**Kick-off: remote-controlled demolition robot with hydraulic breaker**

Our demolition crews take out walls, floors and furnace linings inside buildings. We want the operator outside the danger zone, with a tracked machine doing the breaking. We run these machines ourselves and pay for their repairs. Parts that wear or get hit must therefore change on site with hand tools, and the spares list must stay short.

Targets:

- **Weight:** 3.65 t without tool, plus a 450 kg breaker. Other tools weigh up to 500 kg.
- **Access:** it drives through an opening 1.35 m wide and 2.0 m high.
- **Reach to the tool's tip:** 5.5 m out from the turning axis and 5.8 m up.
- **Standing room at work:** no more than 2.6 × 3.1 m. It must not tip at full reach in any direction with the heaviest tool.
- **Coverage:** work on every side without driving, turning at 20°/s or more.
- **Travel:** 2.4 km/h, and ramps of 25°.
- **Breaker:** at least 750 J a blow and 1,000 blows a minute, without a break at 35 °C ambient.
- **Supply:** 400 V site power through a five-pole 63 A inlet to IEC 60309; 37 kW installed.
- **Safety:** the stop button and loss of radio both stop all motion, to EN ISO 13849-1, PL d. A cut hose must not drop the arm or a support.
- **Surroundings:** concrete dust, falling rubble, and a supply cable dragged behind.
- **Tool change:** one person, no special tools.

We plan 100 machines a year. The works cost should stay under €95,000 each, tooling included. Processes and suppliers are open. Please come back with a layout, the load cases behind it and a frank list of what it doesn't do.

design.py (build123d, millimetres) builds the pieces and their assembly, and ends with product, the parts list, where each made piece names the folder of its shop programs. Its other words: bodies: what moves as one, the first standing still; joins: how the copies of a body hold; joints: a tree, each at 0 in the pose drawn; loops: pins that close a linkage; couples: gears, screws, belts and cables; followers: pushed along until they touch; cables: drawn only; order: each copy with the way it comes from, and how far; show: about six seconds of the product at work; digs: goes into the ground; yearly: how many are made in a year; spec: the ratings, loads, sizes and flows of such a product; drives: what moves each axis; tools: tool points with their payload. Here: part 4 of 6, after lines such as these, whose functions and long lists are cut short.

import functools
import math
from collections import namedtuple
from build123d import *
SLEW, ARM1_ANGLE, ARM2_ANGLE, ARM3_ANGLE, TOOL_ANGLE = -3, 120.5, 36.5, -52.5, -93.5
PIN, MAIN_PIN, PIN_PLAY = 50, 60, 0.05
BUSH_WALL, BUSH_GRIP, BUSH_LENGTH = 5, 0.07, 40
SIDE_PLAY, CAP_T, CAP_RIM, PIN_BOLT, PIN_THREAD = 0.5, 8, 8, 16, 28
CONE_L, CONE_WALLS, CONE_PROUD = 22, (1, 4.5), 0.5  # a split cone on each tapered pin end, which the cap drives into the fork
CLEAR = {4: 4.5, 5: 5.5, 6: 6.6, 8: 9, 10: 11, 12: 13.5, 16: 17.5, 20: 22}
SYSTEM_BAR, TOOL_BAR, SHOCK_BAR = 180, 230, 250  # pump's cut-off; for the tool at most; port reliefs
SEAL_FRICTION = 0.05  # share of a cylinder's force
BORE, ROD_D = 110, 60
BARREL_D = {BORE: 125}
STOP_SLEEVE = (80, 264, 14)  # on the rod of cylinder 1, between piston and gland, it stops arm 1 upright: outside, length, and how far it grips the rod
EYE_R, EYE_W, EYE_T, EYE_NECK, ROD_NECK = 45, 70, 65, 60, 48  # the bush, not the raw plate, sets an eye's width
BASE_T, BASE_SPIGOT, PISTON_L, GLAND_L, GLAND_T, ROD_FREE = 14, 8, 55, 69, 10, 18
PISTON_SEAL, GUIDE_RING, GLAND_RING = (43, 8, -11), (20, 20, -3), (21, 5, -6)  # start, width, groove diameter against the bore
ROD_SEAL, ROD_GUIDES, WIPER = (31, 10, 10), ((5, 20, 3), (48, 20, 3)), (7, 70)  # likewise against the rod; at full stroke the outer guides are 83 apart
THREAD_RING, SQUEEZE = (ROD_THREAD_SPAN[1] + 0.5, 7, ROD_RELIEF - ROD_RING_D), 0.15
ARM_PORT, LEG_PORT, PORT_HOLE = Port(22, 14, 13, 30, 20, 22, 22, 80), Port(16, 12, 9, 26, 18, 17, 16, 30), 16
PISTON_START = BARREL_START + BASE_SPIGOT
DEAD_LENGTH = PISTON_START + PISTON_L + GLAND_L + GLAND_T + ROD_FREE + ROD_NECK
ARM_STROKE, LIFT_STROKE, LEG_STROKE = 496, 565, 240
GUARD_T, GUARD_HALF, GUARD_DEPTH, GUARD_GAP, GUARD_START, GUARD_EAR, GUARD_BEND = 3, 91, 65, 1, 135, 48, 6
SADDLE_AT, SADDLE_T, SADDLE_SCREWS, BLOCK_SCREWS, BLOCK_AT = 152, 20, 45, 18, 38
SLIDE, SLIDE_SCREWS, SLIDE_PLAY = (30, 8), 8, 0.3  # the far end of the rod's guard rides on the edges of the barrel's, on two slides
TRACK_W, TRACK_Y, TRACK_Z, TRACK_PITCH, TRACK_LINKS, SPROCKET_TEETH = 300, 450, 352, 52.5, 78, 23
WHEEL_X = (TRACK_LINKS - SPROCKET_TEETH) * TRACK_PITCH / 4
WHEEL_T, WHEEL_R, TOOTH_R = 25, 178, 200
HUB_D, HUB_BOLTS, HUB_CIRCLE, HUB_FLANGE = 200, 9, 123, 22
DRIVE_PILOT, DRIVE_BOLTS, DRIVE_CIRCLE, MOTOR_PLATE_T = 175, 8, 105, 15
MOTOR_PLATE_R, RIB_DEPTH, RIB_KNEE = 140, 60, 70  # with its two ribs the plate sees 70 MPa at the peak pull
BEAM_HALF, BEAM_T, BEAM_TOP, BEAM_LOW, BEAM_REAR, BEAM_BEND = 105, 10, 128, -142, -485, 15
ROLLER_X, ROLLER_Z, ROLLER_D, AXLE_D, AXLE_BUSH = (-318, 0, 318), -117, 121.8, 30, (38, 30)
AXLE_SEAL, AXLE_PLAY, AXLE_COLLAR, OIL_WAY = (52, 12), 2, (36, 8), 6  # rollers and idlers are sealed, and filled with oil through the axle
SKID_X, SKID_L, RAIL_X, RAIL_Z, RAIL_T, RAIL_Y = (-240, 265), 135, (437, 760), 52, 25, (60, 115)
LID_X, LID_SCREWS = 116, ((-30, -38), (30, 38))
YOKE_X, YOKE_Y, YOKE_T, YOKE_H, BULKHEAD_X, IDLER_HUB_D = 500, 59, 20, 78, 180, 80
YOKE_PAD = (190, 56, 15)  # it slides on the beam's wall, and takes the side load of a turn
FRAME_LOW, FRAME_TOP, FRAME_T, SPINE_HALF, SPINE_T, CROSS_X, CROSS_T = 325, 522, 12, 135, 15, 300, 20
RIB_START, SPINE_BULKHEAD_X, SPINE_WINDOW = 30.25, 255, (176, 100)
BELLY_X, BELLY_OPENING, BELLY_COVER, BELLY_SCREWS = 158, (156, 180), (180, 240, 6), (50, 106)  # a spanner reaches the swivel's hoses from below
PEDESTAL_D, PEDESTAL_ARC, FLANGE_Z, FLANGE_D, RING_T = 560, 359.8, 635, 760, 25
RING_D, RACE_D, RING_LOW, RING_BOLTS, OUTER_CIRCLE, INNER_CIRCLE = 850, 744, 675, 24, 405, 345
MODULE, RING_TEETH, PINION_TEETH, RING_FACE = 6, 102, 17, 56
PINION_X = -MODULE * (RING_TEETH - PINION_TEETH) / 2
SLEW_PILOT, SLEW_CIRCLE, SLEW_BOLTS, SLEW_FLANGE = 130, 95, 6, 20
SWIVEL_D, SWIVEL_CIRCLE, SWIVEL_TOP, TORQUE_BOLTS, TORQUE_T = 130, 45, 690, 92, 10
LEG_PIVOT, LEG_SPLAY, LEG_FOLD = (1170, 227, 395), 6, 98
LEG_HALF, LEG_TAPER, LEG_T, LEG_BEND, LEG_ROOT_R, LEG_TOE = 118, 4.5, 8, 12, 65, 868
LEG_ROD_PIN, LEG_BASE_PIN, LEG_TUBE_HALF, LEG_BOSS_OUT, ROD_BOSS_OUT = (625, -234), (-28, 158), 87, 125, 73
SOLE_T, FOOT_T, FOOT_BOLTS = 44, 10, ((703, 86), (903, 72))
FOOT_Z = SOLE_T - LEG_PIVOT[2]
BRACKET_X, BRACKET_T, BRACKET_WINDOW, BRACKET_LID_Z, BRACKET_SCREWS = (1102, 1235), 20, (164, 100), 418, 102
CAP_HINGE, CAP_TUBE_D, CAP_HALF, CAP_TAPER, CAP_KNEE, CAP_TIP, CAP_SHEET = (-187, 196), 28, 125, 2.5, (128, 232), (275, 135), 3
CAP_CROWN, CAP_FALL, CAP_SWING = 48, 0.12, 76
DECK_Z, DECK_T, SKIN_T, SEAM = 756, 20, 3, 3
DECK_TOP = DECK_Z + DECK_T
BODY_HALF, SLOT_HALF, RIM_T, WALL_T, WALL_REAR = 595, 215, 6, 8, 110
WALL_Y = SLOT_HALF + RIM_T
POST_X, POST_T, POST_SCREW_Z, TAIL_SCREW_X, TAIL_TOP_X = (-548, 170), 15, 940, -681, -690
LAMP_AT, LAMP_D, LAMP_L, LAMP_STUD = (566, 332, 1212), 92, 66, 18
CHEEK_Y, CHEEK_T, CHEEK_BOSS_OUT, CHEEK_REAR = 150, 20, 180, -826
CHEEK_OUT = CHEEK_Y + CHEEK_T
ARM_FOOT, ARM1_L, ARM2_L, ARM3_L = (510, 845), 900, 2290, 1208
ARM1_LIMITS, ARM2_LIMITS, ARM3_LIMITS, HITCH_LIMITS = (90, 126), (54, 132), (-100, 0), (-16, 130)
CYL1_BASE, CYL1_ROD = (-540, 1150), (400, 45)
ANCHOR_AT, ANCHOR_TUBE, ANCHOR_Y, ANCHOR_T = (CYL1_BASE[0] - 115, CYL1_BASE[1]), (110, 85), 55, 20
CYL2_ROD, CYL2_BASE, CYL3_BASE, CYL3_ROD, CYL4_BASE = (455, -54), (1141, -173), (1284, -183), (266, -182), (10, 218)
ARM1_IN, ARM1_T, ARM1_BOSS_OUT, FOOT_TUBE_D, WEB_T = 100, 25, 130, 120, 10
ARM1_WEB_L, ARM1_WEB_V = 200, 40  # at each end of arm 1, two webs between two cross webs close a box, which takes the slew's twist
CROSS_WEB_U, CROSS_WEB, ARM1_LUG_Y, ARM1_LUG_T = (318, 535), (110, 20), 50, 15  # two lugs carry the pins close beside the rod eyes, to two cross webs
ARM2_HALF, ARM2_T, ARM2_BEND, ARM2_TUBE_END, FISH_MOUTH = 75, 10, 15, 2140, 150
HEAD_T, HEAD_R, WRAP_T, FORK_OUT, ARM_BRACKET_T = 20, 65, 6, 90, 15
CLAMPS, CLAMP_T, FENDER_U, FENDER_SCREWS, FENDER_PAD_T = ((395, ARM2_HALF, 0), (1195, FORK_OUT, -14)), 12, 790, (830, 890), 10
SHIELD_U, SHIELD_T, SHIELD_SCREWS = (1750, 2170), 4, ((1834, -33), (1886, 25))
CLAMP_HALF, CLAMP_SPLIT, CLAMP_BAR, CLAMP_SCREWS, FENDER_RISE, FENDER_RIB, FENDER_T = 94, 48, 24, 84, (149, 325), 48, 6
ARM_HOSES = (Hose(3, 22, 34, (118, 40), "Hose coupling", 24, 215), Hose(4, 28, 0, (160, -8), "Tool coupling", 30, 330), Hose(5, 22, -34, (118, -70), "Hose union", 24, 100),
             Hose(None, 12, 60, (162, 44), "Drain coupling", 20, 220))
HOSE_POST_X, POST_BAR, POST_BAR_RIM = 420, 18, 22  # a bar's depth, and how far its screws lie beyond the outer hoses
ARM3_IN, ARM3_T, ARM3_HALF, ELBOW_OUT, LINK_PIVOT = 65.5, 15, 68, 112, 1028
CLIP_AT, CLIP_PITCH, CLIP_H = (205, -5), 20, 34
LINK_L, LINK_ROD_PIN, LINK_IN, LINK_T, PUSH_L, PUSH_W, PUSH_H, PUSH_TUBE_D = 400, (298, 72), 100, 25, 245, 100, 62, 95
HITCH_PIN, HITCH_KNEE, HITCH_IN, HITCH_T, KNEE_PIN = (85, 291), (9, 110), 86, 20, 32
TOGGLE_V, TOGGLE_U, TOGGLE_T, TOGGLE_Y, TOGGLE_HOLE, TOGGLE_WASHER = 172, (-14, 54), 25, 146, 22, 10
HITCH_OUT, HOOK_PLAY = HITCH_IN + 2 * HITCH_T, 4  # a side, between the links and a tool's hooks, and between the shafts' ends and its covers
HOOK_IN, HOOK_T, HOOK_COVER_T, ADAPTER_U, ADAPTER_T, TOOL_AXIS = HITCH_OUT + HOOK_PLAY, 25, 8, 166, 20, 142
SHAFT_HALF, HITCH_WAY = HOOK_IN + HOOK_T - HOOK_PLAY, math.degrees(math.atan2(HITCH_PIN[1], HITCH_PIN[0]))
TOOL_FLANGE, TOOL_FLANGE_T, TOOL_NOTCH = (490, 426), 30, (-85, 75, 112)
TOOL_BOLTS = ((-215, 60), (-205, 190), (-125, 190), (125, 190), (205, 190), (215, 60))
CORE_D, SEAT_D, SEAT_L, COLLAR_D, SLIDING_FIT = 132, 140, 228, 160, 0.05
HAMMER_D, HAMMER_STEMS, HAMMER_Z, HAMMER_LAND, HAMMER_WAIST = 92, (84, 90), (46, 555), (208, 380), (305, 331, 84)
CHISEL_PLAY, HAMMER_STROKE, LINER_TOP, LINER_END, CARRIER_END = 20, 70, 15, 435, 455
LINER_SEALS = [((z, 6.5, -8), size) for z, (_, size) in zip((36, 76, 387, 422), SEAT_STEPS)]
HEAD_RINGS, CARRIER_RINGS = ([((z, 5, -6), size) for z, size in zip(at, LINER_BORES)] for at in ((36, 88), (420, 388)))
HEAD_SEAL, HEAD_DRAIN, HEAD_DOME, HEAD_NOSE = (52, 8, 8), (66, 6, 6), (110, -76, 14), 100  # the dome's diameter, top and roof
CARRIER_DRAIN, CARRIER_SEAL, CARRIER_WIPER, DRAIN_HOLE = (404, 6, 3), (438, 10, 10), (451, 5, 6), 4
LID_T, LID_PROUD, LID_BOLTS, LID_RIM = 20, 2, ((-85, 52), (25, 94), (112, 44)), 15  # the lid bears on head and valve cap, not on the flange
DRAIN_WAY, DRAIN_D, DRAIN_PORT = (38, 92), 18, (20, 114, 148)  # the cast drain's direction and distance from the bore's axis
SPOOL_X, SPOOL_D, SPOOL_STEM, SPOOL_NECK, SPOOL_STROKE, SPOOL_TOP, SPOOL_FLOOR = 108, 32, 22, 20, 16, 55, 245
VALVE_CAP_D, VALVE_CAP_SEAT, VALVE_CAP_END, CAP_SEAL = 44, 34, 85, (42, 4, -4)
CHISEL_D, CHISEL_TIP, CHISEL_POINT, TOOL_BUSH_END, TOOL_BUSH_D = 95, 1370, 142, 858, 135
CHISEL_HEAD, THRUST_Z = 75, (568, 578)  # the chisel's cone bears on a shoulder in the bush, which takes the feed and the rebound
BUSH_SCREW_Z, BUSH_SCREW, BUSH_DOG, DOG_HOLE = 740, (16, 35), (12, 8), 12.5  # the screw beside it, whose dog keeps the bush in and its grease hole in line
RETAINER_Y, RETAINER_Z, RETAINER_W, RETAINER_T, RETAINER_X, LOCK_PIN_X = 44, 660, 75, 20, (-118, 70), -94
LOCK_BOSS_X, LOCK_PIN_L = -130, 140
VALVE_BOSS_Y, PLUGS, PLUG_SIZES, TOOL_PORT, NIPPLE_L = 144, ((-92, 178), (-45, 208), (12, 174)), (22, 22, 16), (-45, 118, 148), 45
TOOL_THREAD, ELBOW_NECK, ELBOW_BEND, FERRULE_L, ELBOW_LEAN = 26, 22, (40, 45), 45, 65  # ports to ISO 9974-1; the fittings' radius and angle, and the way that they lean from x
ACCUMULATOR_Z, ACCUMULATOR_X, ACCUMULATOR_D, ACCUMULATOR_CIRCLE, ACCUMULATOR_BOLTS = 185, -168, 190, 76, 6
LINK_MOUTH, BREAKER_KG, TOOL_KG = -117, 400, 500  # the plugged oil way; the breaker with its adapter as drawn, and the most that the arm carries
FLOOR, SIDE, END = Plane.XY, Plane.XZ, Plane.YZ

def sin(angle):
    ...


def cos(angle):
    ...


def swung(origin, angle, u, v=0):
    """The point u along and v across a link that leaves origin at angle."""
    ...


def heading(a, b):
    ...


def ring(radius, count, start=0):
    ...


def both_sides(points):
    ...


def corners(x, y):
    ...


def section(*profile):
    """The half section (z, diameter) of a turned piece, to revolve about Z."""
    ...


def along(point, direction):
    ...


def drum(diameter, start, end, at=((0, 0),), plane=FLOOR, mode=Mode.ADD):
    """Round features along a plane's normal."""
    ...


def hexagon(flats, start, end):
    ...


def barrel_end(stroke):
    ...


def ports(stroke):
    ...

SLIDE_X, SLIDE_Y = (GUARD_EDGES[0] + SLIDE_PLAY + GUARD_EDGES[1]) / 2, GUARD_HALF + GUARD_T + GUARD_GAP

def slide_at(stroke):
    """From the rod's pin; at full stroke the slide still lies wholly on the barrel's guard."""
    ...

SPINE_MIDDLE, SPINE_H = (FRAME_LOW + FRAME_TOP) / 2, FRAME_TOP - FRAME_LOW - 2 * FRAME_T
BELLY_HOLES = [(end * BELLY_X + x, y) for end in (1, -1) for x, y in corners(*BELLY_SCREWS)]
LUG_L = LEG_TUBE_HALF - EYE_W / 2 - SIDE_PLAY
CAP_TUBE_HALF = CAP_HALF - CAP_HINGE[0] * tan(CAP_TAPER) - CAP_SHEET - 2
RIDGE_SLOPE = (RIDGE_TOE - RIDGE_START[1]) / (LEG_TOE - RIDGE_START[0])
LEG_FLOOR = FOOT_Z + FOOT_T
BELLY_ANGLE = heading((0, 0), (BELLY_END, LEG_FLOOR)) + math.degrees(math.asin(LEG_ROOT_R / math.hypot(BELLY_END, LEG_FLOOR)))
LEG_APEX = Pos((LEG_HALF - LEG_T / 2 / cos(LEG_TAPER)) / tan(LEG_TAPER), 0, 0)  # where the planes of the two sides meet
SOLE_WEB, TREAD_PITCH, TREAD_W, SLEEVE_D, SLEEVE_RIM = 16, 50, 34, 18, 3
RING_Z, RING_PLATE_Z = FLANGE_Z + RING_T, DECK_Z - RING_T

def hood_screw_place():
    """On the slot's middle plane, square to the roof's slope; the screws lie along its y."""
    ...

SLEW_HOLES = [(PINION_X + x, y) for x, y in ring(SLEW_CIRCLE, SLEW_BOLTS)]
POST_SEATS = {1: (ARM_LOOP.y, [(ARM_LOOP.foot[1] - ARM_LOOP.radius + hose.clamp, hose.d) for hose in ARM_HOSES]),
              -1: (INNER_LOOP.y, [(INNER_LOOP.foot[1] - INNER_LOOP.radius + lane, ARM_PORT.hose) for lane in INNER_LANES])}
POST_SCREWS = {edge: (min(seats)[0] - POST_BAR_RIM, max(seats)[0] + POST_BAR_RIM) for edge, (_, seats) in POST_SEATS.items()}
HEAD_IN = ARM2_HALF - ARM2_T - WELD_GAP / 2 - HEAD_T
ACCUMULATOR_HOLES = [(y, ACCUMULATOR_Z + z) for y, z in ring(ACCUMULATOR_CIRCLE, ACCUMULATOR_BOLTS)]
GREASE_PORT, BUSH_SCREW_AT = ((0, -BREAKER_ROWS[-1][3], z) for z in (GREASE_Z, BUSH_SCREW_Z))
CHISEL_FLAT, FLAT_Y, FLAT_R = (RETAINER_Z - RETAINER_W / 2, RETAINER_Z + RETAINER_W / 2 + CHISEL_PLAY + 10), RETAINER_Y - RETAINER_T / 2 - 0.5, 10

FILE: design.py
def make_chisel():
    top, (start, end) = HAMMER_Z[1], (z + CHISEL_PLAY for z in THRUST_Z)
    with BuildPart() as chisel:
        revolve(section((top, 0), (top, CHISEL_HEAD - 6), (top + 3, CHISEL_HEAD), (start, CHISEL_HEAD), (end, CHISEL_D), (CHISEL_TIP - CHISEL_POINT, CHISEL_D), (CHISEL_TIP, 12), (CHISEL_TIP, 0)), Axis.Z)
        with BuildSketch(END):
            with Locations(*[(side * (FLAT_Y + 20), sum(CHISEL_FLAT) / 2) for side in (1, -1)]):
                RectangleRounded(40, CHISEL_FLAT[1] - CHISEL_FLAT[0], FLAT_R)
        extrude(amount=CHISEL_D, both=True, mode=Mode.SUBTRACT)
    return chisel.part


def make_retainer():
    with BuildPart() as retainer:
        with BuildSketch(END.offset(RETAINER_X[0])):
            RectangleRounded(RETAINER_T, RETAINER_W, RETAINER_T / 2 - 0.5)
        extrude(amount=RETAINER_X[1] - RETAINER_X[0])
        drum(10.5, -RETAINER_T, RETAINER_T, [(LOCK_PIN_X, 0)], SIDE, Mode.SUBTRACT)
    return retainer.part


def make_lock_pin():
    with BuildPart() as pin:
        drum(10, -LOCK_PIN_L / 2, LOCK_PIN_L / 2)
    return pin.part


def make_accumulator():
    with BuildPart() as accumulator:
        revolve(section((0, 0), (0, ACCUMULATOR_D), (26, ACCUMULATOR_D), (30, ACCUMULATOR_D - 8), (30, 124), (44, 100), (52, 60), (54, 0)), Axis.Z)
        drum(CLEAR[12], 0, 30, ring(ACCUMULATOR_CIRCLE, ACCUMULATOR_BOLTS), mode=Mode.SUBTRACT)
    return accumulator.part


def make_plug(size):
    with BuildPart() as plug:
        drum(size + 5, 0, 3)
        drum(size, -12, 0)
        drum(size / 2, -4, 3, mode=Mode.SUBTRACT)
    return plug.part


def make_taper_plug(size):
    with BuildPart() as plug:
        drum(size, -10, 0)
        drum(size / 2, -5, 0, mode=Mode.SUBTRACT)
    return plug.part


def elbow_point(reach):
    """In the swept fitting's own plane, that far beyond its bend."""
    radius, angle = ELBOW_BEND
    return swung(swung((radius, ELBOW_NECK), 180 - angle, radius), 90 - angle, reach)


def make_tool_elbow():
    """It leans toward its x; its lock nut lets it be set to any side."""
    (x, z), (radius, angle) = elbow_point(0), ELBOW_BEND
    with BuildPart() as elbow:
        drum(TOOL_THREAD, -16, 3)
        hexagon(32, 3, ELBOW_NECK)
        revolve(FLOOR.offset(ELBOW_NECK) * Face(Wire.make_circle(12.5)), Axis((radius, 0, ELBOW_NECK), (0, 1, 0)), angle)
        drum(34, 0, FERRULE_L, plane=Plane((x, 0, z), z_dir=(sin(angle), 0, cos(angle))))
    return elbow.part


def make_hose_nipple(size=20):
    with BuildPart() as nipple:
        drum(size, -14, 2)
        hexagon(size + 5, 2, 16)
        drum(size + 6, 16, NIPPLE_L)
    return nipple.part


def make_grease_nipple():
    with BuildPart() as nipple:
        revolve(section((-6, 0), (-6, 8), (4, 8), (4, 5), (7, 5), (9, 6.5), (11, 4), (11, 0)), Axis.Z)
        hexagon(9, 0, 4)
    return nipple.part


# ======== Where each copy goes, on which body, joined to what, and in which order
# Every screw, piston and gland is set with thread locker, which also seals the cabinet's tapped holes.

PLACES, BODIES, CYLINDERS, JOINS, JOINTS, LOOPS, DRIVES, FLOWS = {}, {"chassis": []}, {}, [], [], [], [], []
Ram = namedtuple("Ram", "frame bore stroke barrel port seats")
UP, DOWN, AHEAD, BACK, LEFT, RIGHT = (0, 0, 1), (0, 0, -1), (1, 0, 0), (-1, 0, 0), (0, 1, 0), (0, -1, 0)
HERE, SIDES = Location(), (1, -1)


def point(frame, xyz):
    return [round(v, 3) for v in (frame * Pos(*xyz)).position]


def direction(frame, xyz):
    return [round(v, 6) for v in (frame * Pos(*Vector(xyz).normalized())).position - frame.position]


def link_frame(frame, origin, angle=0):
    return frame * Pos(origin[0], 0, origin[1]) * Rot(0, -angle, 0)


def across(at, y, side=1):
    """A place on a pivot's axis that looks along y, or against it."""
    return along((at[0], side * y, at[1]), (0, side, 0))


class Group:
    """Copies that are put together in one frame."""

    def __init__(self, name, frame, body, steps=None):
        self.name, self.frame, self.body, self.steps = name, frame, body, [] if steps is None else steps

    def at(self, frame, body):
        """The same group, worked on in another frame or on another body."""
        return Group(self.name, frame, body, self.steps)

    def copy(self, piece, place, body=None):
        PLACES.setdefault(piece, []).append(self.frame * place)
        name = f"{piece}-{len(PLACES[piece])}"
        BODIES.setdefault(body or self.body, []).append(name)
        return name

    def step(self, names, way, travel):
        self.steps.append({"put": names, "from": direction(self.frame, way), "travel": travel} if self.steps else {"put": names})

    def put(self, piece, place=HERE, way=UP, travel=300, body=None, **joins):
        name = self.copy(piece, place, body)
        self.step([name], way, travel)
        JOINS.extend([name, other, kind] for kind, others in joins.items() for other in others)
        return name

    def stretch(self, piece, place):
        """Seals and tracks are levered into place."""
        self.steps.append({"put": [name := self.copy(piece, place)], "in_place": "opened"})
        return name

    def fasten(self, piece, points, way, travel=None, *then):
        """then: the further moves that take a screw out into the open."""
        names, travel = [self.copy(piece, along(p, way)) for p in points], travel or int(piece.rpartition("x")[2]) + 5
        if then:
            self.steps.append({"put": names, "path": [point(Rot(*self.frame.orientation), move) for move in (Vector(way) * travel, *then)]})
        else:
            self.step(names, way, travel)

    def fasten_ring(self, piece, points, way, aside, travel=None):
        """Each half of a ring of screws is brought in from its own side."""
        points = sorted(points, key=lambda p: Vector(p).dot(Vector(aside)))
        self.fasten(piece, points[:len(points) // 2], way, travel, Vector(aside) * -700)
        self.fasten(piece, points[len(points) // 2:], way, travel, Vector(aside) * 700)

    def take(self, other, way=UP, travel=300):
        if other.steps:
            self.steps.append({"group": other.name, "steps": other.steps})
            self.steps.append({"put": [f"@{other.name}"], "from": direction(self.frame, way), "travel": travel} if len(self.steps) > 1 else {"put": [f"@{other.name}"]})

    def bosses(self, piece, at, y, plates):
        return [self.put(piece, across(at, y, side), (0, side, 0), 160, weld=[plate]) for side, plate in zip(SIDES, plates)]

    def bushes(self, seat, place, half, pin=PIN):
        for side in SIDES:
            for piece, depth, length in ((f"Bush {pin}", WIPER[0], BUSH_LENGTH), ("Wiper" if pin == MAIN_PIN else "Pin wiper", 0, WIPER[0])):
                self.put(piece, place * along((0, 0, side * (half - depth)), (0, 0, -side)), direction(place, (0, 0, side)), depth + length + 5, press=[seat])

    def axle(self, piece, wheel, place, half):
        """An axle, shut into its wheel by a bush and a seal from each end."""
        self.put(piece, place, LEFT, 2 * half + 10, "chassis")
        for side in SIDES:
            for part, depth in (("Axle bush", AXLE_SEAL[1]), ("Axle seal", 0)):
                self.put(part, place * along((0, 0, side * (half - AXLE_PLAY - depth)), (0, 0, -side)), direction(place, (0, 0, side)), 50, press=[wheel])

    def pin(self, frame, at, diameter, half, body, cap=None, side=-1, through=0, sunk=0):
        """An expanding pin with a cone, a cap and a bolt at each end. sunk: how deep its ends lie in the fork."""
        on, face = self.at(frame, body), half + CONE_PROUD
        on.put(f"Pin {diameter}x{round(2 * half)}", across(at, 0), (0, side, 0), half + max(half + sunk, through) + 5)
        for s in SIDES:
            on.put(f"Pin cone {diameter}", across(at, face, s), (0, s, 0), CONE_L + 3 + 2 * sunk)
            on.put(cap or f"Pin cap {diameter}", across(at, face, s), (0, s, 0), 20 + 2 * sunk)
            on.fasten("Bolt M16x30", [(at[0], s * (face + CAP_T), at[1])], (0, s, 0), 35 + sunk)


def members(steps):
    """The copies that these steps put in."""
    return [name for step in steps for name in (members(step["steps"]) if "group" in step else step["put"]) if not name.startswith("@")]


def hinge(name, on, moves, frame, at=(0, 0), axis=RIGHT, **more):
    JOINTS.append({"name": name, "type": "hinge", "on": on, "moves": moves, "at": point(frame, (at[0], 0, at[1])), "axis": direction(frame, axis), **more})


def axis(name, on, moves, frame, limits, pose=0):
    """A pivot that the oil in a cylinder moves and holds; the cylinder's ends are its stops."""
    hinge(name, on, moves, frame, range=[round(a - pose, 1) for a in limits])


def drive(joint, by, rated, peak, speed, brake=True):
    DRIVES.append({"joint": joint, "by": by, "rated": round(rated, -2), "peak": round(peak, -2), "speed": round(speed, 1), "brake": brake})


def area(outside, inside=0):
    return math.pi / 4 * (outside**2 - inside**2)


def link_angle(root, front):
    """The direction of the side links, from their root, when the push link reaches the hitch's front pin."""
    span = math.dist(root, front)
    return heading(root, front) + math.degrees(math.acos((LINK_L**2 + span**2 - PUSH_L**2) / (2 * LINK_L * span)))


def cylinder_lengths(arm1, arm2, arm3, tool):
    """Pin to pin, for these directions of the links above the horizontal."""
    knee = swung(ARM_FOOT, arm1, ARM1_L)
    elbow = swung(knee, arm2, ARM2_L)
    root, front = swung(elbow, arm3, LINK_PIVOT), swung(swung(elbow, arm3, ARM3_L), tool, *HITCH_PIN)
    return (math.dist(CYL1_BASE, swung(ARM_FOOT, arm1, *CYL1_ROD)), math.dist(swung(knee, arm2, *CYL2_BASE), swung(ARM_FOOT, arm1, *CYL2_ROD)),
            math.dist(swung(knee, arm2, *CYL3_BASE), swung(elbow, arm3, *CYL3_ROD)), math.dist(swung(elbow, arm3, *CYL4_BASE), swung(root, link_angle(root, front), *LINK_ROD_PIN)))


def strokes(*angles):
    drawn = cylinder_lengths(ARM1_ANGLE, ARM2_ANGLE, ARM3_ANGLE, TOOL_ANGLE)
    return {f"cylinder {k} stroke": round(length - start, 1) for k, (length, start) in enumerate(zip(cylinder_lengths(*angles), drawn), 1)}


def cylinder(name, frame, on, moves, base, tip, stroke, port_side=1, guard=None, bore=BORE, rod_end=("Rod eye", "Eye bush", "Eye ring"), pulls=False, valves=(1, 1), stop=0):
    """A double-acting cylinder between two pins; returns it as a group. pulls: its load can lie on the rod side, and it is rated by that.

    valves: the side, left or right, on which each port's valve lies. stop: the length of a sleeve on the rod, which shortens the stroke."""
    length, angle = math.dist(base, tip), heading(base, tip)
    own = frame * Location(Plane((base[0], 0, base[1]), x_dir=(-port_side * sin(angle), 0, port_side * cos(angle)), z_dir=(cos(angle), 0, sin(angle))))
    out, size = length - DEAD_LENGTH - stroke, {ARM_STROKE: "Arm", LIFT_STROKE: "Lift", LEG_STROKE: "Leg"}[stroke]
    port, boss, fittings = (LEG_PORT, "Port boss", ("Leg valve", "Port elbow")) if size == "Leg" else (ARM_PORT, "Arm port boss", ("Arm valve",) * 2)
    shell, inner = Group(name, own, f"{name} barrel"), Group(f"{name} rod", own, f"{name} rod")
    piston_at, gland_at, eye_at = Pos(0, 0, PISTON_START + out), Pos(0, 0, barrel_end(stroke) - GLAND_L), Pos(0, 0, length) * Rot(180, 0, 0)

    barrel = shell.put(f"{size} barrel")
    cap = shell.put(f"Cylinder base {bore}", way=DOWN, travel=30, weld=[barrel])
    eye = shell.put("Cylinder eye", way=DOWN, travel=30, weld=[cap])
    seats = [Location(Plane((BARREL_D[bore] / 2, 0, z), x_dir=UP, z_dir=AHEAD)) for z in ports(stroke)]
    for seat in seats:
        shell.put(boss, seat, AHEAD, 30, weld=[barrel])
    rod = inner.put(f"{size} rod", piston_at)
    rod_eye = inner.put(rod_end[0], eye_at, UP, 30, weld=[rod])
    if guard:
        shell.put("Guard saddle", Pos(0, 0, SADDLE_AT), BACK, 60, weld=[barrel])
        inner.put("Guard block", eye_at * Pos(0, 0, BLOCK_AT), BACK, 30, weld=[rod_eye])
    shell.put("Eye bush", across((0, 0), -EYE_W / 2), LEFT, 80, press=[eye])
    inner.put(rod_end[1], eye_at * across((0, 0), -EYE_W / 2), LEFT, 80, press=[rod_eye])
    for side in SIDES:
        shell.stretch("Eye ring", across((0, 0), EYE_T / 2, side))
        inner.stretch(rod_end[2], eye_at * across((0, 0), EYE_T / 2, side))

    head, plunger = Group(f"{name} gland", own * gland_at, shell.body), Group(f"{name} piston", own * piston_at, inner.body)
    gland = head.put(f"Gland {bore}")
    for piece, seat in (*[("Rod guide", seat) for seat in ROD_GUIDES], ("Rod seal", ROD_SEAL), (f"Gland seal {bore}", GLAND_RING)):
        head.stretch(piece, Pos(0, 0, seat[0]))
    head.put("Wiper", Pos(0, 0, GLAND_L + GLAND_T - WIPER[0]), UP, 15, press=[gland])
    piston = plunger.put(f"Piston {bore}")
    for piece, seat in ((f"Piston seal {bore}", PISTON_SEAL), (f"Guide ring {bore}", GUIDE_RING)):
        plunger.stretch(piece, Pos(0, 0, seat[0]))
    inner.take(head, DOWN, stroke + 160)
    if stop:
        inner.put("Stop sleeve", piston_at * Pos(0, 0, PISTON_L), DOWN, stop + PISTON_L + 5, press=[rod])
    inner.stretch("Thread seal", piston_at * Pos(0, 0, THREAD_RING[0]))
    inner.take(plunger, DOWN, 70)
    shell.take(inner, UP, stroke + 140)
    seats = [seat * Pos(0, 0, port.height) * Rot(0, 0, 90 - 90 * side * port_side) for seat, side in zip(seats, valves)]
    for piece, seat in zip(fittings, seats):
        shell.put(piece, seat, AHEAD, 20)
    if guard:
        depth = GUARD_DEPTH + GUARD_T
        shell.put(f"{size} barrel guard", way=BACK, travel=130)
        shell.fasten("Screw M8x12", [(-depth, y, SADDLE_AT) for y in (SADDLE_SCREWS, -SADDLE_SCREWS)], BACK)
        shell.put(guard, eye_at, BACK, 130, inner.body)
        moving, z = shell.at(own, inner.body), length - slide_at(stroke)
        moving.fasten("Screw M8x12", [(-depth - GUARD_GAP - GUARD_T, y, length - BLOCK_AT) for y in (BLOCK_SCREWS, -BLOCK_SCREWS)], BACK)
        for side in SIDES:
            moving.put("Guard slide", Location(Plane((SLIDE_X, side * SLIDE_Y, z), x_dir=UP, z_dir=(0, -side, 0))), AHEAD, 30)
            moving.fasten("Screw M6x10", [(SLIDE_X, side * (SLIDE_Y + GUARD_T), z + s * SLIDE_SCREWS) for s in SIDES], (0, side, 0))

    hinge(f"{name} base", on, shell.body, frame, base)
    JOINTS.append({"name": f"{name} stroke", "type": "slide", "on": shell.body, "moves": inner.body, "at": point(own, (0, 0, barrel_end(stroke))), "axis": direction(own, UP),
                   "range": [round(-out, 1), round(stroke - stop - out, 1)]})
    LOOPS.append({"between": [inner.body, moves], "at": point(frame, (tip[0], 0, tip[1])), "axis": direction(frame, RIGHT)})
    FLOWS.append({"of": "oil", "bar": SYSTEM_BAR, "in": point(own, (BARREL_D[bore] / 2 - 1, 0, ports(stroke)[0])), "out": point(own, (bore / 2 - 3, 0, PISTON_START + 10)), "bore": port.bore})
    force = area(bore, ROD_D * pulls) * SYSTEM_BAR / 10
    drive(f"{name} stroke", [barrel, piston], force * (1 - SEAL_FRICTION), force, port.flow * 1e6 / 60 / area(bore))  # shut valves hold it, not a brake
    CYLINDERS[name] = Ram(own, bore, stroke, barrel, port, seats)
    return shell


# ---- Lower frame: MAG-welded
robot, frame = Group("robot", HERE, "chassis"), Group("lower frame", HERE, "chassis")
floor = frame.put("Frame floor", Pos(0, 0, FRAME_LOW))
webs = [frame.put("Frame web", Pos(0, side * (SPINE_HALF - SPINE_T / 2), 0), weld=[floor]) for side in SIDES]
crosses = [[frame.put("Cross web", Pos(x, 0, 0) * Rot(0, 0, 90 - 90 * side), weld=[floor, web]) for x in (CROSS_X, -CROSS_X)] for side, web in zip(SIDES, webs)]
ribs = [frame.put("Pedestal rib", Pos(0, 0, FRAME_LOW + FRAME_T) * Rot(0, 0, RIB_START + 90 - 90 * side), weld=[floor, web]) for side, web in zip(SIDES, webs)]
bulkheads = [frame.put("Spine bulkhead", Pos(end * SPINE_BULKHEAD_X, 0, SPINE_MIDDLE), weld=[floor, *webs]) for end in SIDES]
top = frame.put("Frame top", Pos(0, 0, FRAME_TOP), weld=[*webs, *crosses[0], *crosses[1], *ribs, *bulkheads])
pedestal = frame.put("Pedestal", Pos(0, 0, FRAME_TOP), weld=[top])
frame.put("Pedestal flange", Pos(0, 0, FLANGE_Z), weld=[pedestal])

TRACKS = {name: (side, Pos(0, side * TRACK_Y, TRACK_Z)) for name, side in (("left", 1), ("right", -1))}
for (name, (side, place)), cross in zip(TRACKS.items(), crosses):
    beam = Group(f"{name} beam", place, "chassis")
    channel = [beam.put("Left beam half")]
    channel.append(beam.put("Right beam half", way=RIGHT, travel=50, weld=channel))
    beam.put("Beam bulkhead", Pos(BULKHEAD_X, 0, 0), DOWN, weld=channel)
    inboard = Rot(90 + 90 * side, 0, 0)
    end = beam.put("Beam end", Pos(BEAM_REAR, 0, 0) * inboard, BACK, 50, weld=channel)
    plate = beam.put("Motor plate", Pos(-WHEEL_X, -side * (BEAM_HALF + MOTOR_PLATE_T / 2), 0), BACK, 50, weld=[end])
    for s in SIDES:
        beam.put("Motor rib", inboard * Pos(-WHEEL_X, BEAM_HALF + MOTOR_PLATE_T, s * (MOTOR_PLATE_R - MOTOR_PLATE_T / 2)), (0, -side, 0), 70, weld=[plate, end])
    for x in SKID_X:
        beam.put("Track skid", Pos(x, 0, 0), UP, 100, weld=channel)
    for y, z in corners(sum(RAIL_Y) / 2, RAIL_Z):
        beam.put("Idler rail", Pos(sum(RAIL_X) / 2, y, z - RAIL_T / 2), (0, y, 0), 70, weld=[channel[y < 0]])
    frame.take(beam, (0, side, 0), 150)
    JOINS += [[channel[side > 0], other, "weld"] for other in (floor, *cross)]

LEGS, ENDS = {}, {"front": HERE, "rear": Rot(0, 0, 180)}
for end, turn in ENDS.items():
    bracket = Group(f"{end} bracket", turn, "chassis")
    plates = [bracket.put(piece, Pos(x, 0, 0), AHEAD) for piece, x in zip(("Inner bracket plate", "Outer bracket plate"), BRACKET_X)]
    bracket.put("Bracket floor", Pos(sum(BRACKET_X) / 2, 0, FRAME_LOW + 2), DOWN, 50, weld=plates)
    for side in SIDES:
        place = Pos(LEG_PIVOT[0], side * LEG_PIVOT[1], LEG_PIVOT[2]) * Rot(0, 0, side * (90 - LEG_SPLAY))
        tube = bracket.put("Leg tube", place * across((0, 0), 0), direction(place, LEFT), 200, weld=plates)
        bracket.put("Leg cap tube", place * across(CAP_HINGE, 0), direction(place, (0, -side, 0)), 280, weld=plates)
        for s in SIDES:
            lug = place * Location(Plane((LEG_BASE_PIN[0], s * (LEG_TUBE_HALF - LUG_L), LEG_BASE_PIN[1]), x_dir=UP, z_dir=(0, s, 0)))
            bracket.put("Leg lug", lug, direction(lug, UP), 70, weld=[plates[s * side < 0]])
        LEGS[f"{end} {'left' if (side > 0) == (end == 'front') else 'right'} leg"] = turn * place, tube
    frame.take(bracket, direction(turn, AHEAD), 100)
    JOINS += [[plates[0], other, "weld"] for other in (floor, top, *webs)]
for place, tube in LEGS.values():
    frame.bushes(tube, place * across((0, 0), 0), LEG_TUBE_HALF)
robot.take(frame)

# ---- Travel drives, rollers and idlers
WHEELS = {}
for name, (side, place) in TRACKS.items():
    gear_side, turning, out, inward = robot.at(place, "chassis"), robot.at(place, f"{name} sprocket"), (0, side, 0), (0, -side, 0)
    hub_at = Location(Plane((-WHEEL_X, 0, 0), x_dir=AHEAD, z_dir=out))
    unit = [gear_side.copy("Travel motor", hub_at), turning.copy("Travel hub", hub_at)]
    gear_side.step(unit, out, 350)
    gear_side.fasten_ring("Bolt M12x35", [point(hub_at, (x, y, -BEAM_HALF - MOTOR_PLATE_T)) for x, y in ring(DRIVE_CIRCLE, DRIVE_BOLTS)], inward, UP, RIB_DEPTH + 40)
    sprocket = turning.put("Sprocket", hub_at, out, 130)
    turning.fasten("Black bolt M16x45", [point(hub_at, (x, y, WHEEL_T / 2)) for x, y in ring(HUB_CIRCLE, HUB_BOLTS)], out)
    hinge(f"{name} track", "chassis", f"{name} sprocket", place, (-WHEEL_X, 0), LEFT)
    drive(f"{name} track", unit, 2300, 3200, 224)

    idler, yoke = Group(f"{name} idler", place, f"{name} idler"), Group(f"{name} yoke", place, "chassis")  # the yoke slides on its rails as the tensioner sets it
    idler_at = across((WHEEL_X, 0), 0)
    hub = idler.put("Idler hub", idler_at)
    disc = idler.put("Idler disc", idler_at, LEFT, 80, weld=[hub])
    idler.axle("Idler axle", hub, idler_at, YOKE_Y)
    bridge = yoke.put("Yoke bridge")
    for s in SIDES:
        arm = yoke.put("Yoke arm", Pos(0, s * (YOKE_Y + YOKE_T / 2), 0), (0, s, 0), 50, weld=[bridge])
        yoke.put("Yoke pad", Pos(YOKE_X + YOKE_PAD[0] / 2, s * (YOKE_Y + YOKE_T), 0) * Rot(-90 * s, 0, 0), (0, s, 0), 30, weld=[arm])
    yoke.take(idler, AHEAD)
    for s in SIDES:
        yoke.fasten("Bolt M16x40", [(WHEEL_X, s * (YOKE_Y + YOKE_T), 0)], (0, s, 0))
    yoke.put("Track tensioner", along((BULKHEAD_X, 0, 0), AHEAD), BACK, 30)
    WHEELS[name] = sprocket, disc, yoke
    hinge(f"{name} idler", "chassis", f"{name} idler", place, (WHEEL_X, 0), LEFT)
    gear_side.take(yoke, AHEAD, 720)
    gear_side.fasten("Nut M20", [(BULKHEAD_X - CROSS_T, 0, 0)], BACK, 45)

    for k, x in enumerate(ROLLER_X, 1):
        roller, at = Group(f"{name} roller {k}", place, f"{name} roller {k}"), across((x, ROLLER_Z), 0)
        roller.axle("Roller axle", roller.put("Roller", at), at, BEAM_HALF - BEAM_T)
        gear_side.take(roller, DOWN, 100)
        hinge(roller.name, "chassis", roller.body, place, (x, ROLLER_Z), LEFT)
    for s in SIDES:
        gear_side.fasten("Bolt M16x30", [(x, s * BEAM_HALF, ROLLER_Z) for x in ROLLER_X], (0, s, 0))
    gear_side.put("Grease lid", Pos(LID_X, side * (BEAM_HALF + 2), 0) * Rot(90, 0, 0) * Pos(0, 0, -2), out, 30)
    gear_side.fasten("Bolt M8x16", [(LID_X + x, side * (BEAM_HALF + 4), z) for x, z in LID_SCREWS], out)

# ---- Swivel and slew ring
UPPER = Rot(0, 0, SLEW)
robot.step([robot.copy("Swivel housing", HERE), robot.copy("Swivel spool", UPPER, "upper")], UP, 400)
robot.fasten("Bolt M12x30", [(x, y, FRAME_LOW) for x, y in ring(SWIVEL_CIRCLE, 4, 45)], DOWN)
for end in SIDES:
    robot.put("Belly cover", Pos(end * BELLY_X, 0, FRAME_LOW), DOWN, 50)
robot.fasten("Bolt M10x16", [(x, y, FRAME_LOW - BELLY_COVER[2]) for x, y in BELLY_HOLES], DOWN)
SLEW_RING = [robot.copy("Slew inner ring", Pos(0, 0, RING_Z)), robot.copy("Slew outer ring", UPPER * Pos(0, 0, RING_Z), "upper")]
robot.step(SLEW_RING, UP, 300)
robot.fasten_ring("Black bolt M16x55", [(x, y, FLANGE_Z) for x, y in ring(INNER_CIRCLE, RING_BOLTS)], DOWN, LEFT)
JOINTS.append({"name": "slew", "type": "hinge", "on": "chassis", "moves": "upper", "at": [0, 0, RING_LOW + 20], "axis": [0, 0, 1]})

# ---- Upper frame: MAG-welded
upper = Group("upper frame", UPPER, "upper")
deck = upper.put("Deck", Pos(0, 0, DECK_Z))
upper.put("Ring plate", Pos(0, 0, RING_PLATE_Z), DOWN, 50, weld=[deck])
cheeks = [upper.put("Cheek", Pos(0, side * (CHEEK_Y + CHEEK_T / 2), 0), UP, 900, weld=[deck]) for side in SIDES]
upper.bosses("Main boss", ARM_FOOT, CHEEK_Y, cheeks)  # on the side toward the arm, the weld lies in a chamfer and is dressed flush
anchor = Group("anchor", UPPER, "upper")

tube = anchor.put("Anchor tube", across(ANCHOR_AT, -CHEEK_Y))
lugs = [anchor.put("Anchor lug", Pos(0, side * ANCHOR_Y, 0), (0, side, 0), 120, weld=[tube]) for side in SIDES]
anchor.bosses("Leg boss", CYL1_BASE, EYE_W / 2 + SIDE_PLAY, lugs)
upper.take(anchor, UP, 600)
JOINS += [[tube, cheek, "weld"] for cheek in cheeks]
for side, cheek in zip(SIDES, cheeks):
    upper.put("Hose post", Pos(HOSE_POST_X, 0, 0) * Rot(0, 0, 90 - 90 * side), UP, 400, weld=[deck, cheek])
    wall = upper.put("Slot wall", Pos(0, side * (WALL_Y + WALL_T / 2), 0), UP, 800, weld=[deck])
    upper.put("Lamp bracket", Pos(LAMP_AT[0] - WALL_T / 2, 0, 0) * Rot(0, 0, 90 - 90 * side), (0, side, 0), weld=[wall])
    upper.put("Hood lug", hood_screw_place() * Rot(0, 0, 90 - 90 * side), (0, side, 0), 50, weld=[wall])
    posts = [upper.put("Cover post", Pos(x, 0, 0) * Rot(0, 0, 90 - 90 * side), weld=[deck]) for x in POST_X]
    upper.put("Tail stay", Pos(0, 0, POST_SCREW_Z) * Rot(90 - 90 * side, 0, 0), BACK, 100, weld=posts[:1])
robot.take(upper, UP, 300)

body = robot.at(UPPER, "upper")
body.fasten_ring("Black bolt M16x75", [(x, y, RING_LOW) for x, y in ring(OUTER_CIRCLE, RING_BOLTS)], DOWN, LEFT)
body.put("Torque plate", Pos(0, 0, DECK_TOP), UP, 120)
body.fasten("Bolt M12x25", [(x, y, DECK_TOP + TORQUE_T) for x, y in ring(TORQUE_BOLTS, 2, 90)], UP)
for piece, side, edge in (("Outer post bar", 1, 1), ("Outer post bar", -1, 1), ("Inner post bar", 1, -1)):
    body.put(piece, Pos(HOSE_POST_X, 0, 0) * Rot(0, 0, 90 - 90 * side), UP, 300)
    body.fasten("Bolt M6x30", [(HOSE_POST_X, side * (POST_SEATS[edge][0] + edge * POST_BAR), z) for z in POST_SCREWS[edge]], (0, side * edge, 0))
PINION_TURN = -SLEW * RING_TEETH / PINION_TEETH + 180
SLEW_DRIVE = [body.copy("Slew motor", Pos(PINION_X, 0, DECK_TOP)), body.copy("Slew pinion", Pos(PINION_X, 0, DECK_TOP) * Rot(0, 0, PINION_TURN), "slew pinion")]
body.step(SLEW_DRIVE, UP, 1000)
body.fasten("Bolt M12x35", [(x, y, DECK_TOP + SLEW_FLANGE) for x, y in SLEW_HOLES], UP, 900)
hinge("slew pinion", "upper", "slew pinion", UPPER, (PINION_X, RING_Z + 30), UP)
drive("slew", SLEW_DRIVE, 7000, 9000, 22.5)

COUPLES = [{"follows": "slew pinion", "drive": "slew", "ratio": -RING_TEETH / PINION_TEETH, "between": [SLEW_DRIVE[1], SLEW_RING[0]]}]
for name, (side, place) in TRACKS.items():
    COUPLES.append({"follows": f"{name} idler", "drive": f"{name} track", "between": [WHEELS[name][1], WHEELS[name][0]], "belt": robot.stretch("Track", place)})

# ---- Outriggers
for turn in ENDS.values():
    face = BRACKET_X[1] + BRACKET_T / 2
    robot.put("Bracket lid", turn * Pos(face, 0, 0), direction(turn, AHEAD), 60)
    robot.fasten("Bolt M8x16", [point(turn, (face + SKIN_T, y, BRACKET_LID_Z)) for y in (BRACKET_SCREWS, -BRACKET_SCREWS)], direction(turn, AHEAD))
FOLLOWERS = []
for name, (place, _) in LEGS.items():
    leg, site, clear = Group(name, place, name), robot.at(place, "chassis"), 1 if direction(place, LEFT)[0] * place.position.X > 0 else -1
    shell = leg.put("Leg back")
    plates = [leg.put("Leg side", LEG_APEX * Rot(0, 0, LEG_TAPER * (1 - s)) * LEG_APEX.inverse(), (0, s, 0), 30, weld=[shell]) for s in SIDES]
    leg.bosses("Leg boss", (0, 0), LEG_TUBE_HALF + SIDE_PLAY, plates)
    leg.bosses("Leg boss", LEG_ROD_PIN, EYE_W / 2 + SIDE_PLAY, plates)
    leg.put("Leg belly", link_frame(HERE, swung((0, 0), BELLY_ANGLE, 0, 2 - LEG_ROOT_R), BELLY_ANGLE), (sin(BELLY_ANGLE), 0, -cos(BELLY_ANGLE)), 60, weld=plates)
    leg.put("Toe plate", way=DOWN, travel=120, weld=[shell, *plates])
    leg.put("Foot plate", Pos(0, 0, FOOT_Z), DOWN, 50, weld=plates)
    leg.put("Sole", Pos(0, 0, FOOT_Z - SOLE_T), DOWN, 80)
    leg.step([leg.copy("Sole sleeve", Pos(x, y, FOOT_Z - SOLE_WEB)) for x, y in both_sides(FOOT_BOLTS)], DOWN, 60)
    leg.fasten("Bolt M12x45", [(x, y, FOOT_Z - SOLE_WEB - SLEEVE_RIM) for x, y in both_sides(FOOT_BOLTS)], DOWN, 80)
    leg.fasten("Nut M12", [(x, y, LEG_FLOOR) for x, y in both_sides(FOOT_BOLTS)], UP, 20)

    ram = cylinder(f"{name} cylinder", place, "chassis", name, LEG_BASE_PIN, LEG_ROD_PIN, LEG_STROKE)
    site.take(ram, (1, 0, 0.6), 300)
    site.pin(place, LEG_BASE_PIN, PIN, ROD_BOSS_OUT, "chassis", side=clear, sunk=LEG_TUBE_HALF - ROD_BOSS_OUT)
    site.take(leg, (1, 0, RIDGE_SLOPE), 750)
    site.pin(place, (0, 0), PIN, LEG_BOSS_OUT, name, "Leg pin cap 50", side=clear)
    site.pin(place, LEG_ROD_PIN, PIN, ROD_BOSS_OUT, name, "Leg pin cap 50", side=clear)
    cap = site.put("Leg cap", way=UP, body=f"{name} cap")
    for s in SIDES:
        site.fasten("Shoulder screw", [(CAP_HINGE[0], s * CAP_TUBE_HALF, CAP_HINGE[1])], (0, s, 0), 25)
    axis(name, "chassis", name, place, (0, LEG_FOLD))
    hinge(f"{name} cap", "chassis", f"{name} cap", place, CAP_HINGE, range=[0, CAP_SWING])
    FOLLOWERS.append({"joint": f"{name} cap", "between": [cap, shell], "toward": -1})

# ---- Arm 1, with the rods of cylinders 1 and 2
KNEE = swung(ARM_FOOT, ARM1_ANGLE, ARM1_L)
ELBOW = swung(KNEE, ARM2_ANGLE, ARM2_L)
WRIST = swung(ELBOW, ARM3_ANGLE, ARM3_L)
ARM1, ARM2, ARM3, TOOL = (link_frame(UPPER, *link) for link in ((ARM_FOOT, ARM1_ANGLE), (KNEE, ARM2_ANGLE), (ELBOW, ARM3_ANGLE), (WRIST, TOOL_ANGLE)))

arm1 = Group("arm 1", ARM1, "arm 1")
plates = [arm1.put("Arm 1 side", Pos(0, side * (ARM1_IN + ARM1_T / 2), 0), (0, side, 0), 50) for side in SIDES]
foot = arm1.put("Foot tube", across((0, 0), 0), LEFT, 320, weld=plates)
arm1.bosses("Main boss", (ARM1_L, 0), ARM1_IN, plates)
webs = [arm1.put("Arm 1 cross web", Pos(u - CROSS_WEB[1] / 2, 0, 0) * Rot(0, 90, 0), UP, 200, weld=plates) for u in CROSS_WEB_U]
lugs = [arm1.put("Arm 1 lug", Pos(0, side * ARM1_LUG_Y, 0), UP, 250, weld=webs) for side in SIDES]
for at in (CYL1_ROD, CYL2_ROD):
    JOINS += [[boss, lug, "weld"] for boss, lug in zip(arm1.bosses("Arm 1 boss", at, EYE_W / 2 + SIDE_PLAY, plates), lugs)]
for inner, u, way in zip(webs, CROSS_WEB_U, (-1, 1)):
    span = way * (ARM1_WEB_L + CROSS_WEB[1])
    outer = arm1.put("Arm 1 cross web", Pos(u + span - CROSS_WEB[1] / 2, 0, 0) * Rot(0, 90, 0), UP, 200, weld=plates)
    for side in SIDES:
        arm1.put("Arm 1 web", Pos(u + span / 2, 0, side * ARM1_WEB_V - WEB_T / 2), (0, 0, side), 100, weld=[*plates, inner, outer])
arm1.bushes(foot, across((0, 0), 0), CHEEK_Y - SIDE_PLAY, MAIN_PIN)
axis("arm 1", "upper", "arm 1", ARM1, ARM1_LIMITS, ARM1_ANGLE)
axis("arm 2", "arm 1", "arm 2", ARM2, ARM2_LIMITS, 180 + ARM2_ANGLE - ARM1_ANGLE)
site = arm1.at(UPPER, "arm 1")
site.take(cylinder("cylinder 1", UPPER, "upper", "arm 1", CYL1_BASE, swung(ARM_FOOT, ARM1_ANGLE, *CYL1_ROD), ARM_STROKE, pulls=True, valves=(-1, -1), stop=STOP_SLEEVE[1]), BACK, 300)
site.take(cylinder("cylinder 2", UPPER, "arm 2", "arm 1", swung(KNEE, ARM2_ANGLE, *CYL2_BASE), swung(ARM_FOOT, ARM1_ANGLE, *CYL2_ROD), LIFT_STROKE, -1, "Lift rod guard"), AHEAD, 400)
for at in (CYL1_ROD, CYL2_ROD):
    arm1.pin(ARM1, at, PIN, ARM1_BOSS_OUT, "arm 1")
body.take(arm1, UP, 900)
body.pin(UPPER, ARM_FOOT, MAIN_PIN, CHEEK_BOSS_OUT, "upper")
body.pin(UPPER, CYL1_BASE, PIN, ROD_BOSS_OUT, "upper", side=1, through=CHEEK_OUT)

# ---- Arm 2
arm2 = Group("arm 2", ARM2, "arm 2")
halves, tubes = [arm2.put("Arm 2 half")], []
halves.append(arm2.put("Arm 2 half", Rot(180, 0, 0), RIGHT, 100, weld=halves))
for name, place, piece, half in (("heel", Rot(0, 180, 0), "Heel tube", ARM1_IN - SIDE_PLAY), ("head", Pos(ARM2_L, 0, 0), "Head tube", ARM3_IN - SIDE_PLAY)):
    head = Group(f"arm 2 {name}", ARM2 * place, "arm 2")
    wrap = head.put("Head wrap")
    plates = [head.put("Head plate", Pos(0, side * (HEAD_IN + HEAD_T / 2), 0), (0, side, 0), 50, weld=[wrap]) for side in SIDES]
    tube = head.put(piece, across((0, 0), 0), LEFT, 220, weld=plates)
    arm2.take(head, direction(place, AHEAD), 220)
    JOINS += [[part, h, "weld"] for plate, h in zip(plates, halves) for part in (plate, wrap)]  # fillets along the fish mouth and across the box's end
    tubes.append((tube, place * across((0, 0), 0), half))
plates = [arm2.put("Arm bracket", Pos(0, side * (ARM2_HALF + ARM_BRACKET_T / 2), 0), (0, side, 0), 50, weld=[h]) for side, h in zip(SIDES, halves)]
for at in (CYL2_BASE, CYL3_BASE):
    arm2.bosses("Fork boss", at, EYE_W / 2 + SIDE_PLAY, plates)
for side, h, plate in zip(SIDES, halves, plates):
    for (u, y, v), seat in zip(CLAMPS, (h, plate)):
        arm2.put("Hose clamp", Pos(u, side * y, v) * Rot(0, 0, 90 - 90 * side), (0, side, 0), 50, weld=[seat])
arm2.put("Fender pad", Pos(0, 0, ARM2_HALF), UP, 50, weld=halves)
for tube, place, half in tubes:
    arm2.bushes(tube, place, half, MAIN_PIN)
for side in SIDES:
    for u, y, v in CLAMPS:
        arm2.put("Clamp bar", Pos(u, side * y, v) * Rot(0, 0, 90 - 90 * side), (0, side, 0), 30)
        arm2.fasten("Bolt M6x35", [(u, side * (y + CLAMP_SPLIT + CLAMP_BAR), v + s * CLAMP_SCREWS) for s in SIDES], (0, side, 0))
fender = Group("hose fender", ARM2 * Pos(0, 0, ARM2_HALF + FENDER_PAD_T), "arm 2")
fender.put("Fender rib", way=DOWN, travel=50, weld=[fender.put("Hose fender")])
arm2.take(fender, UP, 50)
arm2.fasten("Screw M8x14", [(u, 0, ARM2_HALF + FENDER_PAD_T + FENDER_T) for u in FENDER_SCREWS], UP)
for side, piece in zip(SIDES, ("Left shield", "Right shield")):
    shield = Group(piece.lower(), ARM2, "arm 2")
    shield.put("Shield bulkhead", Pos(SHIELD_U[0] + SHIELD_T / 2, 0, 0) * Rot(0, 0, 90 - 90 * side), (0, side, 0), 30, weld=[shield.put(piece)])
    arm2.take(shield, (0, side, 0), 50)
    arm2.fasten("Bolt M8x16", [(u, side * (ARM2_HALF + SHIELD_T), v) for u, v in SHIELD_SCREWS], (0, side, 0))
    for hose in ARM_HOSES[:3 + (side < 0)]:
        y, v = hose.at
        arm2.fasten(hose.fitting, [(SHIELD_U[0] + SHIELD_T, side * y, v)], AHEAD, 70)
        arm2.fasten(f"Bulkhead nut M{hose.thread}", [(SHIELD_U[0], side * y, v)], BACK, 65)
body.take(arm2, (-0.3, 0, 1), 400)
body.pin(ARM2, (0, 0), MAIN_PIN, ARM1_BOSS_OUT, "arm 1")
body.pin(ARM2, CYL2_BASE, PIN, FORK_OUT, "arm 2")

# ---- Arm 3
arm3 = Group("arm 3", ARM3, "arm 3")
plates = [arm3.put("Arm 3 side", Pos(0, side * (ARM3_IN + ARM3_T / 2), 0), (0, side, 0), 50) for side in SIDES]
tubes = [arm3.put(piece, across((u, 0), 0), LEFT, 220, weld=plates) for piece, u in (("Link tube", LINK_PIVOT), ("Nose tube", ARM3_L))]
arm3.bosses("Elbow boss", (0, 0), ARM3_IN, plates)
for at in (CYL3_ROD, CYL4_BASE):
    arm3.bosses("Fork boss", at, EYE_W / 2 + SIDE_PLAY, plates)
arm3.put("Arm 3 back", way=UP, weld=plates)
arm3.put("Arm 3 belly", way=DOWN, weld=plates)
arm3.bushes(tubes[0], across((LINK_PIVOT, 0), 0), LINK_IN - SIDE_PLAY)
arm3.bushes(tubes[1], across((ARM3_L, 0), 0), HITCH_IN - SIDE_PLAY, MAIN_PIN)
for side in SIDES:
    seat = Location(Plane((CLIP_AT[0], side * (ARM3_IN + ARM3_T), CLIP_AT[1]), x_dir=UP, z_dir=(0, side, 0)))
    arm3.put("Hose clip", seat, (0, side, 0), 30)
    arm3.fasten("Bolt M8x45", [point(seat, (0, 0, CLIP_H))], (0, side, 0))
body.take(arm3, direction(link_frame(HERE, (0, 0), ARM2_ANGLE), AHEAD), 400)
body.pin(ARM3, (0, 0), MAIN_PIN, ELBOW_OUT, "arm 3")
ram = cylinder("cylinder 3", UPPER, "arm 2", "arm 3", swung(KNEE, ARM2_ANGLE, *CYL3_BASE), swung(ELBOW, ARM3_ANGLE, *CYL3_ROD), ARM_STROKE, 1, "Eared rod guard", pulls=True, valves=(1, -1))
body.take(ram, (0.5, 0, -1), 500)
body.pin(ARM2, CYL3_BASE, PIN, FORK_OUT, "arm 2")
body.pin(ARM3, CYL3_ROD, PIN, FORK_OUT, "arm 3")
axis("arm 3", "arm 2", "arm 3", ARM3, ARM3_LIMITS, ARM3_ANGLE - ARM2_ANGLE)

# ---- Tilt linkage
LINK_ROOT, HITCH_FRONT = swung(ELBOW, ARM3_ANGLE, LINK_PIVOT), swung(WRIST, TOOL_ANGLE, *HITCH_PIN)
LINK_ANGLE = link_angle(LINK_ROOT, HITCH_FRONT)
LINK_TIP = swung(LINK_ROOT, LINK_ANGLE, LINK_L)
LINKS, PUSH = link_frame(UPPER, LINK_ROOT, LINK_ANGLE), link_frame(UPPER, LINK_TIP, heading(LINK_TIP, HITCH_FRONT))

ram = cylinder("cylinder 4", UPPER, "arm 3", "side links", swung(ELBOW, ARM3_ANGLE, *CYL4_BASE), swung(LINK_ROOT, LINK_ANGLE, *LINK_ROD_PIN), ARM_STROKE, -1, "Arm rod guard",
               rod_end=("Tilt eye", "Tilt bush", "Tilt ring"), pulls=True, valves=(-1, -1))
body.take(ram, (1, 0, 1), 400)
body.pin(ARM3, CYL4_BASE, PIN, FORK_OUT, "arm 3")
push = Group("push link", PUSH, "push link")
bar = push.put("Push bar")
tubes = [push.put("Push tube", across((u, 0), 0), way, 60, weld=[bar]) for u, way in ((0, BACK), (PUSH_L, AHEAD))]
for u, tube in zip((0, PUSH_L), tubes):
    push.bushes(tube, across((u, 0), 0), LINK_IN - SIDE_PLAY)
for side in SIDES:
    link = Group(f"side link {1 + (side < 0)}", LINKS, "side links")
    plate = link.put("Side link", Pos(0, side * (LINK_IN + LINK_T / 2), 0))
    link.put("Link boss", across(LINK_ROD_PIN, EYE_W / 2 + SIDE_PLAY, side), (0, -side, 0), 30, weld=[plate])
    body.take(link, (0, side, 0), 200)
for at, diameter in (((0, 0), PIN), (LINK_ROD_PIN, MAIN_PIN)):
    body.pin(LINKS, at, diameter, LINK_IN + LINK_T, "side links", "Pin cap 50")
hinge("side links", "arm 3", "side links", LINKS)
hinge("push link", "side links", "push link", PUSH)
LOOPS.append({"between": ["push link", "tool"], "at": point(PUSH, (PUSH_L, 0, 0)), "axis": direction(PUSH, RIGHT)})
axis("tool tilt", "arm 3", "tool", TOOL, HITCH_LIMITS, heading(WRIST, HITCH_FRONT) - ARM3_ANGLE)

# ---- Hitch and adapter
wrist = robot.at(TOOL, "tool")
front_half = Group("hitch front", TOOL, "tool")
front_half.take(push)
for group, at, diameter, piece, y, lug, u in ((wrist, (0, 0), MAIN_PIN, "Rear hitch link", HITCH_IN, "Toggle lug", TOGGLE_U[0]),
                                              (front_half, HITCH_PIN, PIN, "Front hitch link", HITCH_IN + HITCH_T, "Toggle nut", TOGGLE_U[1])):
    group.put(f"Pin {diameter}x{2 * SHAFT_HALF}", across(at, 0), RIGHT, 2 * SHAFT_HALF + 5)
    for side in SIDES:
        link, out = Group(f"{piece.lower()} {1 + (side < 0)}", TOOL, "tool"), (0, side, 0)
        plate = link.put(piece, Pos(0, side * (y + HITCH_T / 2), 0))
        link.put(lug, Location(Plane((u, 0, TOGGLE_V), x_dir=(0, 0, -side), z_dir=AHEAD)), out, 30, weld=[plate])
        if group is wrist:
            link.put("Hitch spacer", across(at, y + HITCH_T, side), out, 30, weld=[plate])
        group.take(link, out, 100)
        group.stretch(f"Circlip {diameter}", across(at, HITCH_OUT + 0.25, side))
wrist.take(front_half, AHEAD, 300)

BREAKER = TOOL * Location(Plane((ADAPTER_U + ADAPTER_T, 0, TOOL_AXIS), x_dir=UP, z_dir=AHEAD))
adapter = Group("adapter", TOOL, "tool")
plate = adapter.put("Adapter plate", TOOL.inverse() * BREAKER)
for side in SIDES:
    hook = adapter.put("Hook plate", Pos(0, side * (HOOK_IN + HOOK_T / 2), 0), BACK, 50, weld=[plate])
    for piece in ("Rear hook cover", "Front hook cover"):
        adapter.put(piece, Pos(0, side * (HOOK_IN + HOOK_T + HOOK_COVER_T / 2), 0), (0, side, 0), 30, weld=[hook, plate])

# ---- Breaker
breaker, works = Group("breaker", BREAKER, "tool"), Group("percussion unit", BREAKER, "tool")
TOOL_ELBOWS = {side: Location(Plane((TOOL_PORT[0], side * TOOL_PORT[1], TOOL_PORT[2]), x_dir=(cos(ELBOW_LEAN), side * sin(ELBOW_LEAN), 0), z_dir=DOWN)) for side in SIDES}
casting = breaker.put("Breaker body")
breaker.put("Breaker flange", way=DOWN, travel=50, weld=[casting])
liner = works.put("Breaker liner")
for seat, size in LINER_SEALS:
    works.stretch(f"Liner seal {size}", Pos(0, 0, seat[0]))
carrier, back_head, valve_cap = (Group(name, BREAKER, "tool") for name in ("seal carrier", "gas head", "valve cap"))
for group, piece, seal, seat, rings in ((carrier, "Seal carrier", "Hammer seal", CARRIER_SEAL, CARRIER_RINGS), (back_head, "Gas head", "Head seal", HEAD_SEAL, HEAD_RINGS)):
    group.put(piece)
    group.stretch(seal, Pos(0, 0, seat[0]))
    for seat, size in rings:
        group.stretch(f"Housing seal {size}", Pos(0, 0, seat[0]))
carrier.stretch("Hammer wiper", Pos(0, 0, CARRIER_WIPER[0]))
back_head.fasten("Plug M16", [(0, 0, HEAD_DOME[1])], DOWN, 15)
works.take(carrier, UP, 70)
hammer = works.put("Hammer piston", way=DOWN, travel=560, body="hammer")
works.take(back_head, DOWN, 120)
breaker.take(works, DOWN, 570)
breaker.put("Spool", Pos(SPOOL_X, 0, 0), DOWN, 330, "spool")
valve_cap.put("Valve cap", Pos(SPOOL_X, 0, 0))
valve_cap.stretch("Valve cap seal", Pos(SPOOL_X, 0, CAP_SEAL[0]))
breaker.take(valve_cap, DOWN, 100)
breaker.put("Breaker lid", way=DOWN, travel=90)
breaker.fasten("Bolt M12x45", [(x, y, -LID_PROUD - LID_T) for x, y in both_sides(LID_BOLTS)], DOWN)
breaker.put("Tool bush", way=UP, travel=240)
breaker.fasten("Bush screw", [(0, BUSH_DOG[1] - 1 - SEAT_D / 2 - BUSH_SCREW[1], BUSH_SCREW_Z)], RIGHT, 45)
chisel = breaker.put("Chisel", way=UP, travel=330, body="chisel")
for side in SIDES:
    breaker.put("Retainer", Pos(0, side * RETAINER_Y, RETAINER_Z), BACK, 230)
breaker.put("Lock pin", across((LOCK_PIN_X, RETAINER_Z), 0), LEFT, 160, press=[casting])
accumulator_at = Location(Plane((ACCUMULATOR_X, 0, ACCUMULATOR_Z), x_dir=LEFT, z_dir=BACK))
breaker.put("Accumulator", accumulator_at, BACK, 60)
breaker.fasten("Bolt M12x45", [(ACCUMULATOR_X - 30, y, z) for y, z in ACCUMULATOR_HOLES], BACK)
for side in SIDES:
    for size in sorted(set(PLUG_SIZES)):
        breaker.fasten(f"Plug M{size}", [(x, side * VALVE_BOSS_Y, z) for (x, z), own in zip(PLUGS, PLUG_SIZES) if own == size], (0, side, 0), 15)
    breaker.put("Tool elbow", TOOL_ELBOWS[side], DOWN, 20)
breaker.fasten("Drain nipple", [DRAIN_PORT], DOWN, 25)
breaker.fasten("Grease nipple", [GREASE_PORT], RIGHT, 10)
breaker.fasten("Taper plug M22", [(LINK_MOUTH + 4, -TOOL_PORT[1], PLUGS[0][1])], BACK, 20)
breaker.take(adapter, DOWN, 100)
breaker.fasten("Bolt M16x75", [(x, y, -ADAPTER_T) for x, y in both_sides(TOOL_BOLTS)], DOWN)
for side in SIDES:
    breaker.fasten("Nut M16", [(x, side * y, TOOL_FLANGE_T) for x, y in TOOL_BOLTS], UP, 30, (0, side * 400, 0))
# The tool is hung on the rear shaft while the hitch's front half is held aside; then the knees are pinned, and the toggle screws spread the shafts into the hooks
UNHOOK, HELD_ASIDE = (-61, 0, 0), (300, 0, 340)
wrist.steps += [{"group": breaker.name, "steps": breaker.steps},
                {"put": [f"@{breaker.name}"], "path": [point(link_frame(Rot(*TOOL.orientation), (0, 0), HITCH_WAY), move) for move in (UNHOOK, (0, 0, -300))],
                 "aside": {name: point(Rot(*TOOL.orientation), HELD_ASIDE) for name in members(front_half.steps)}}]
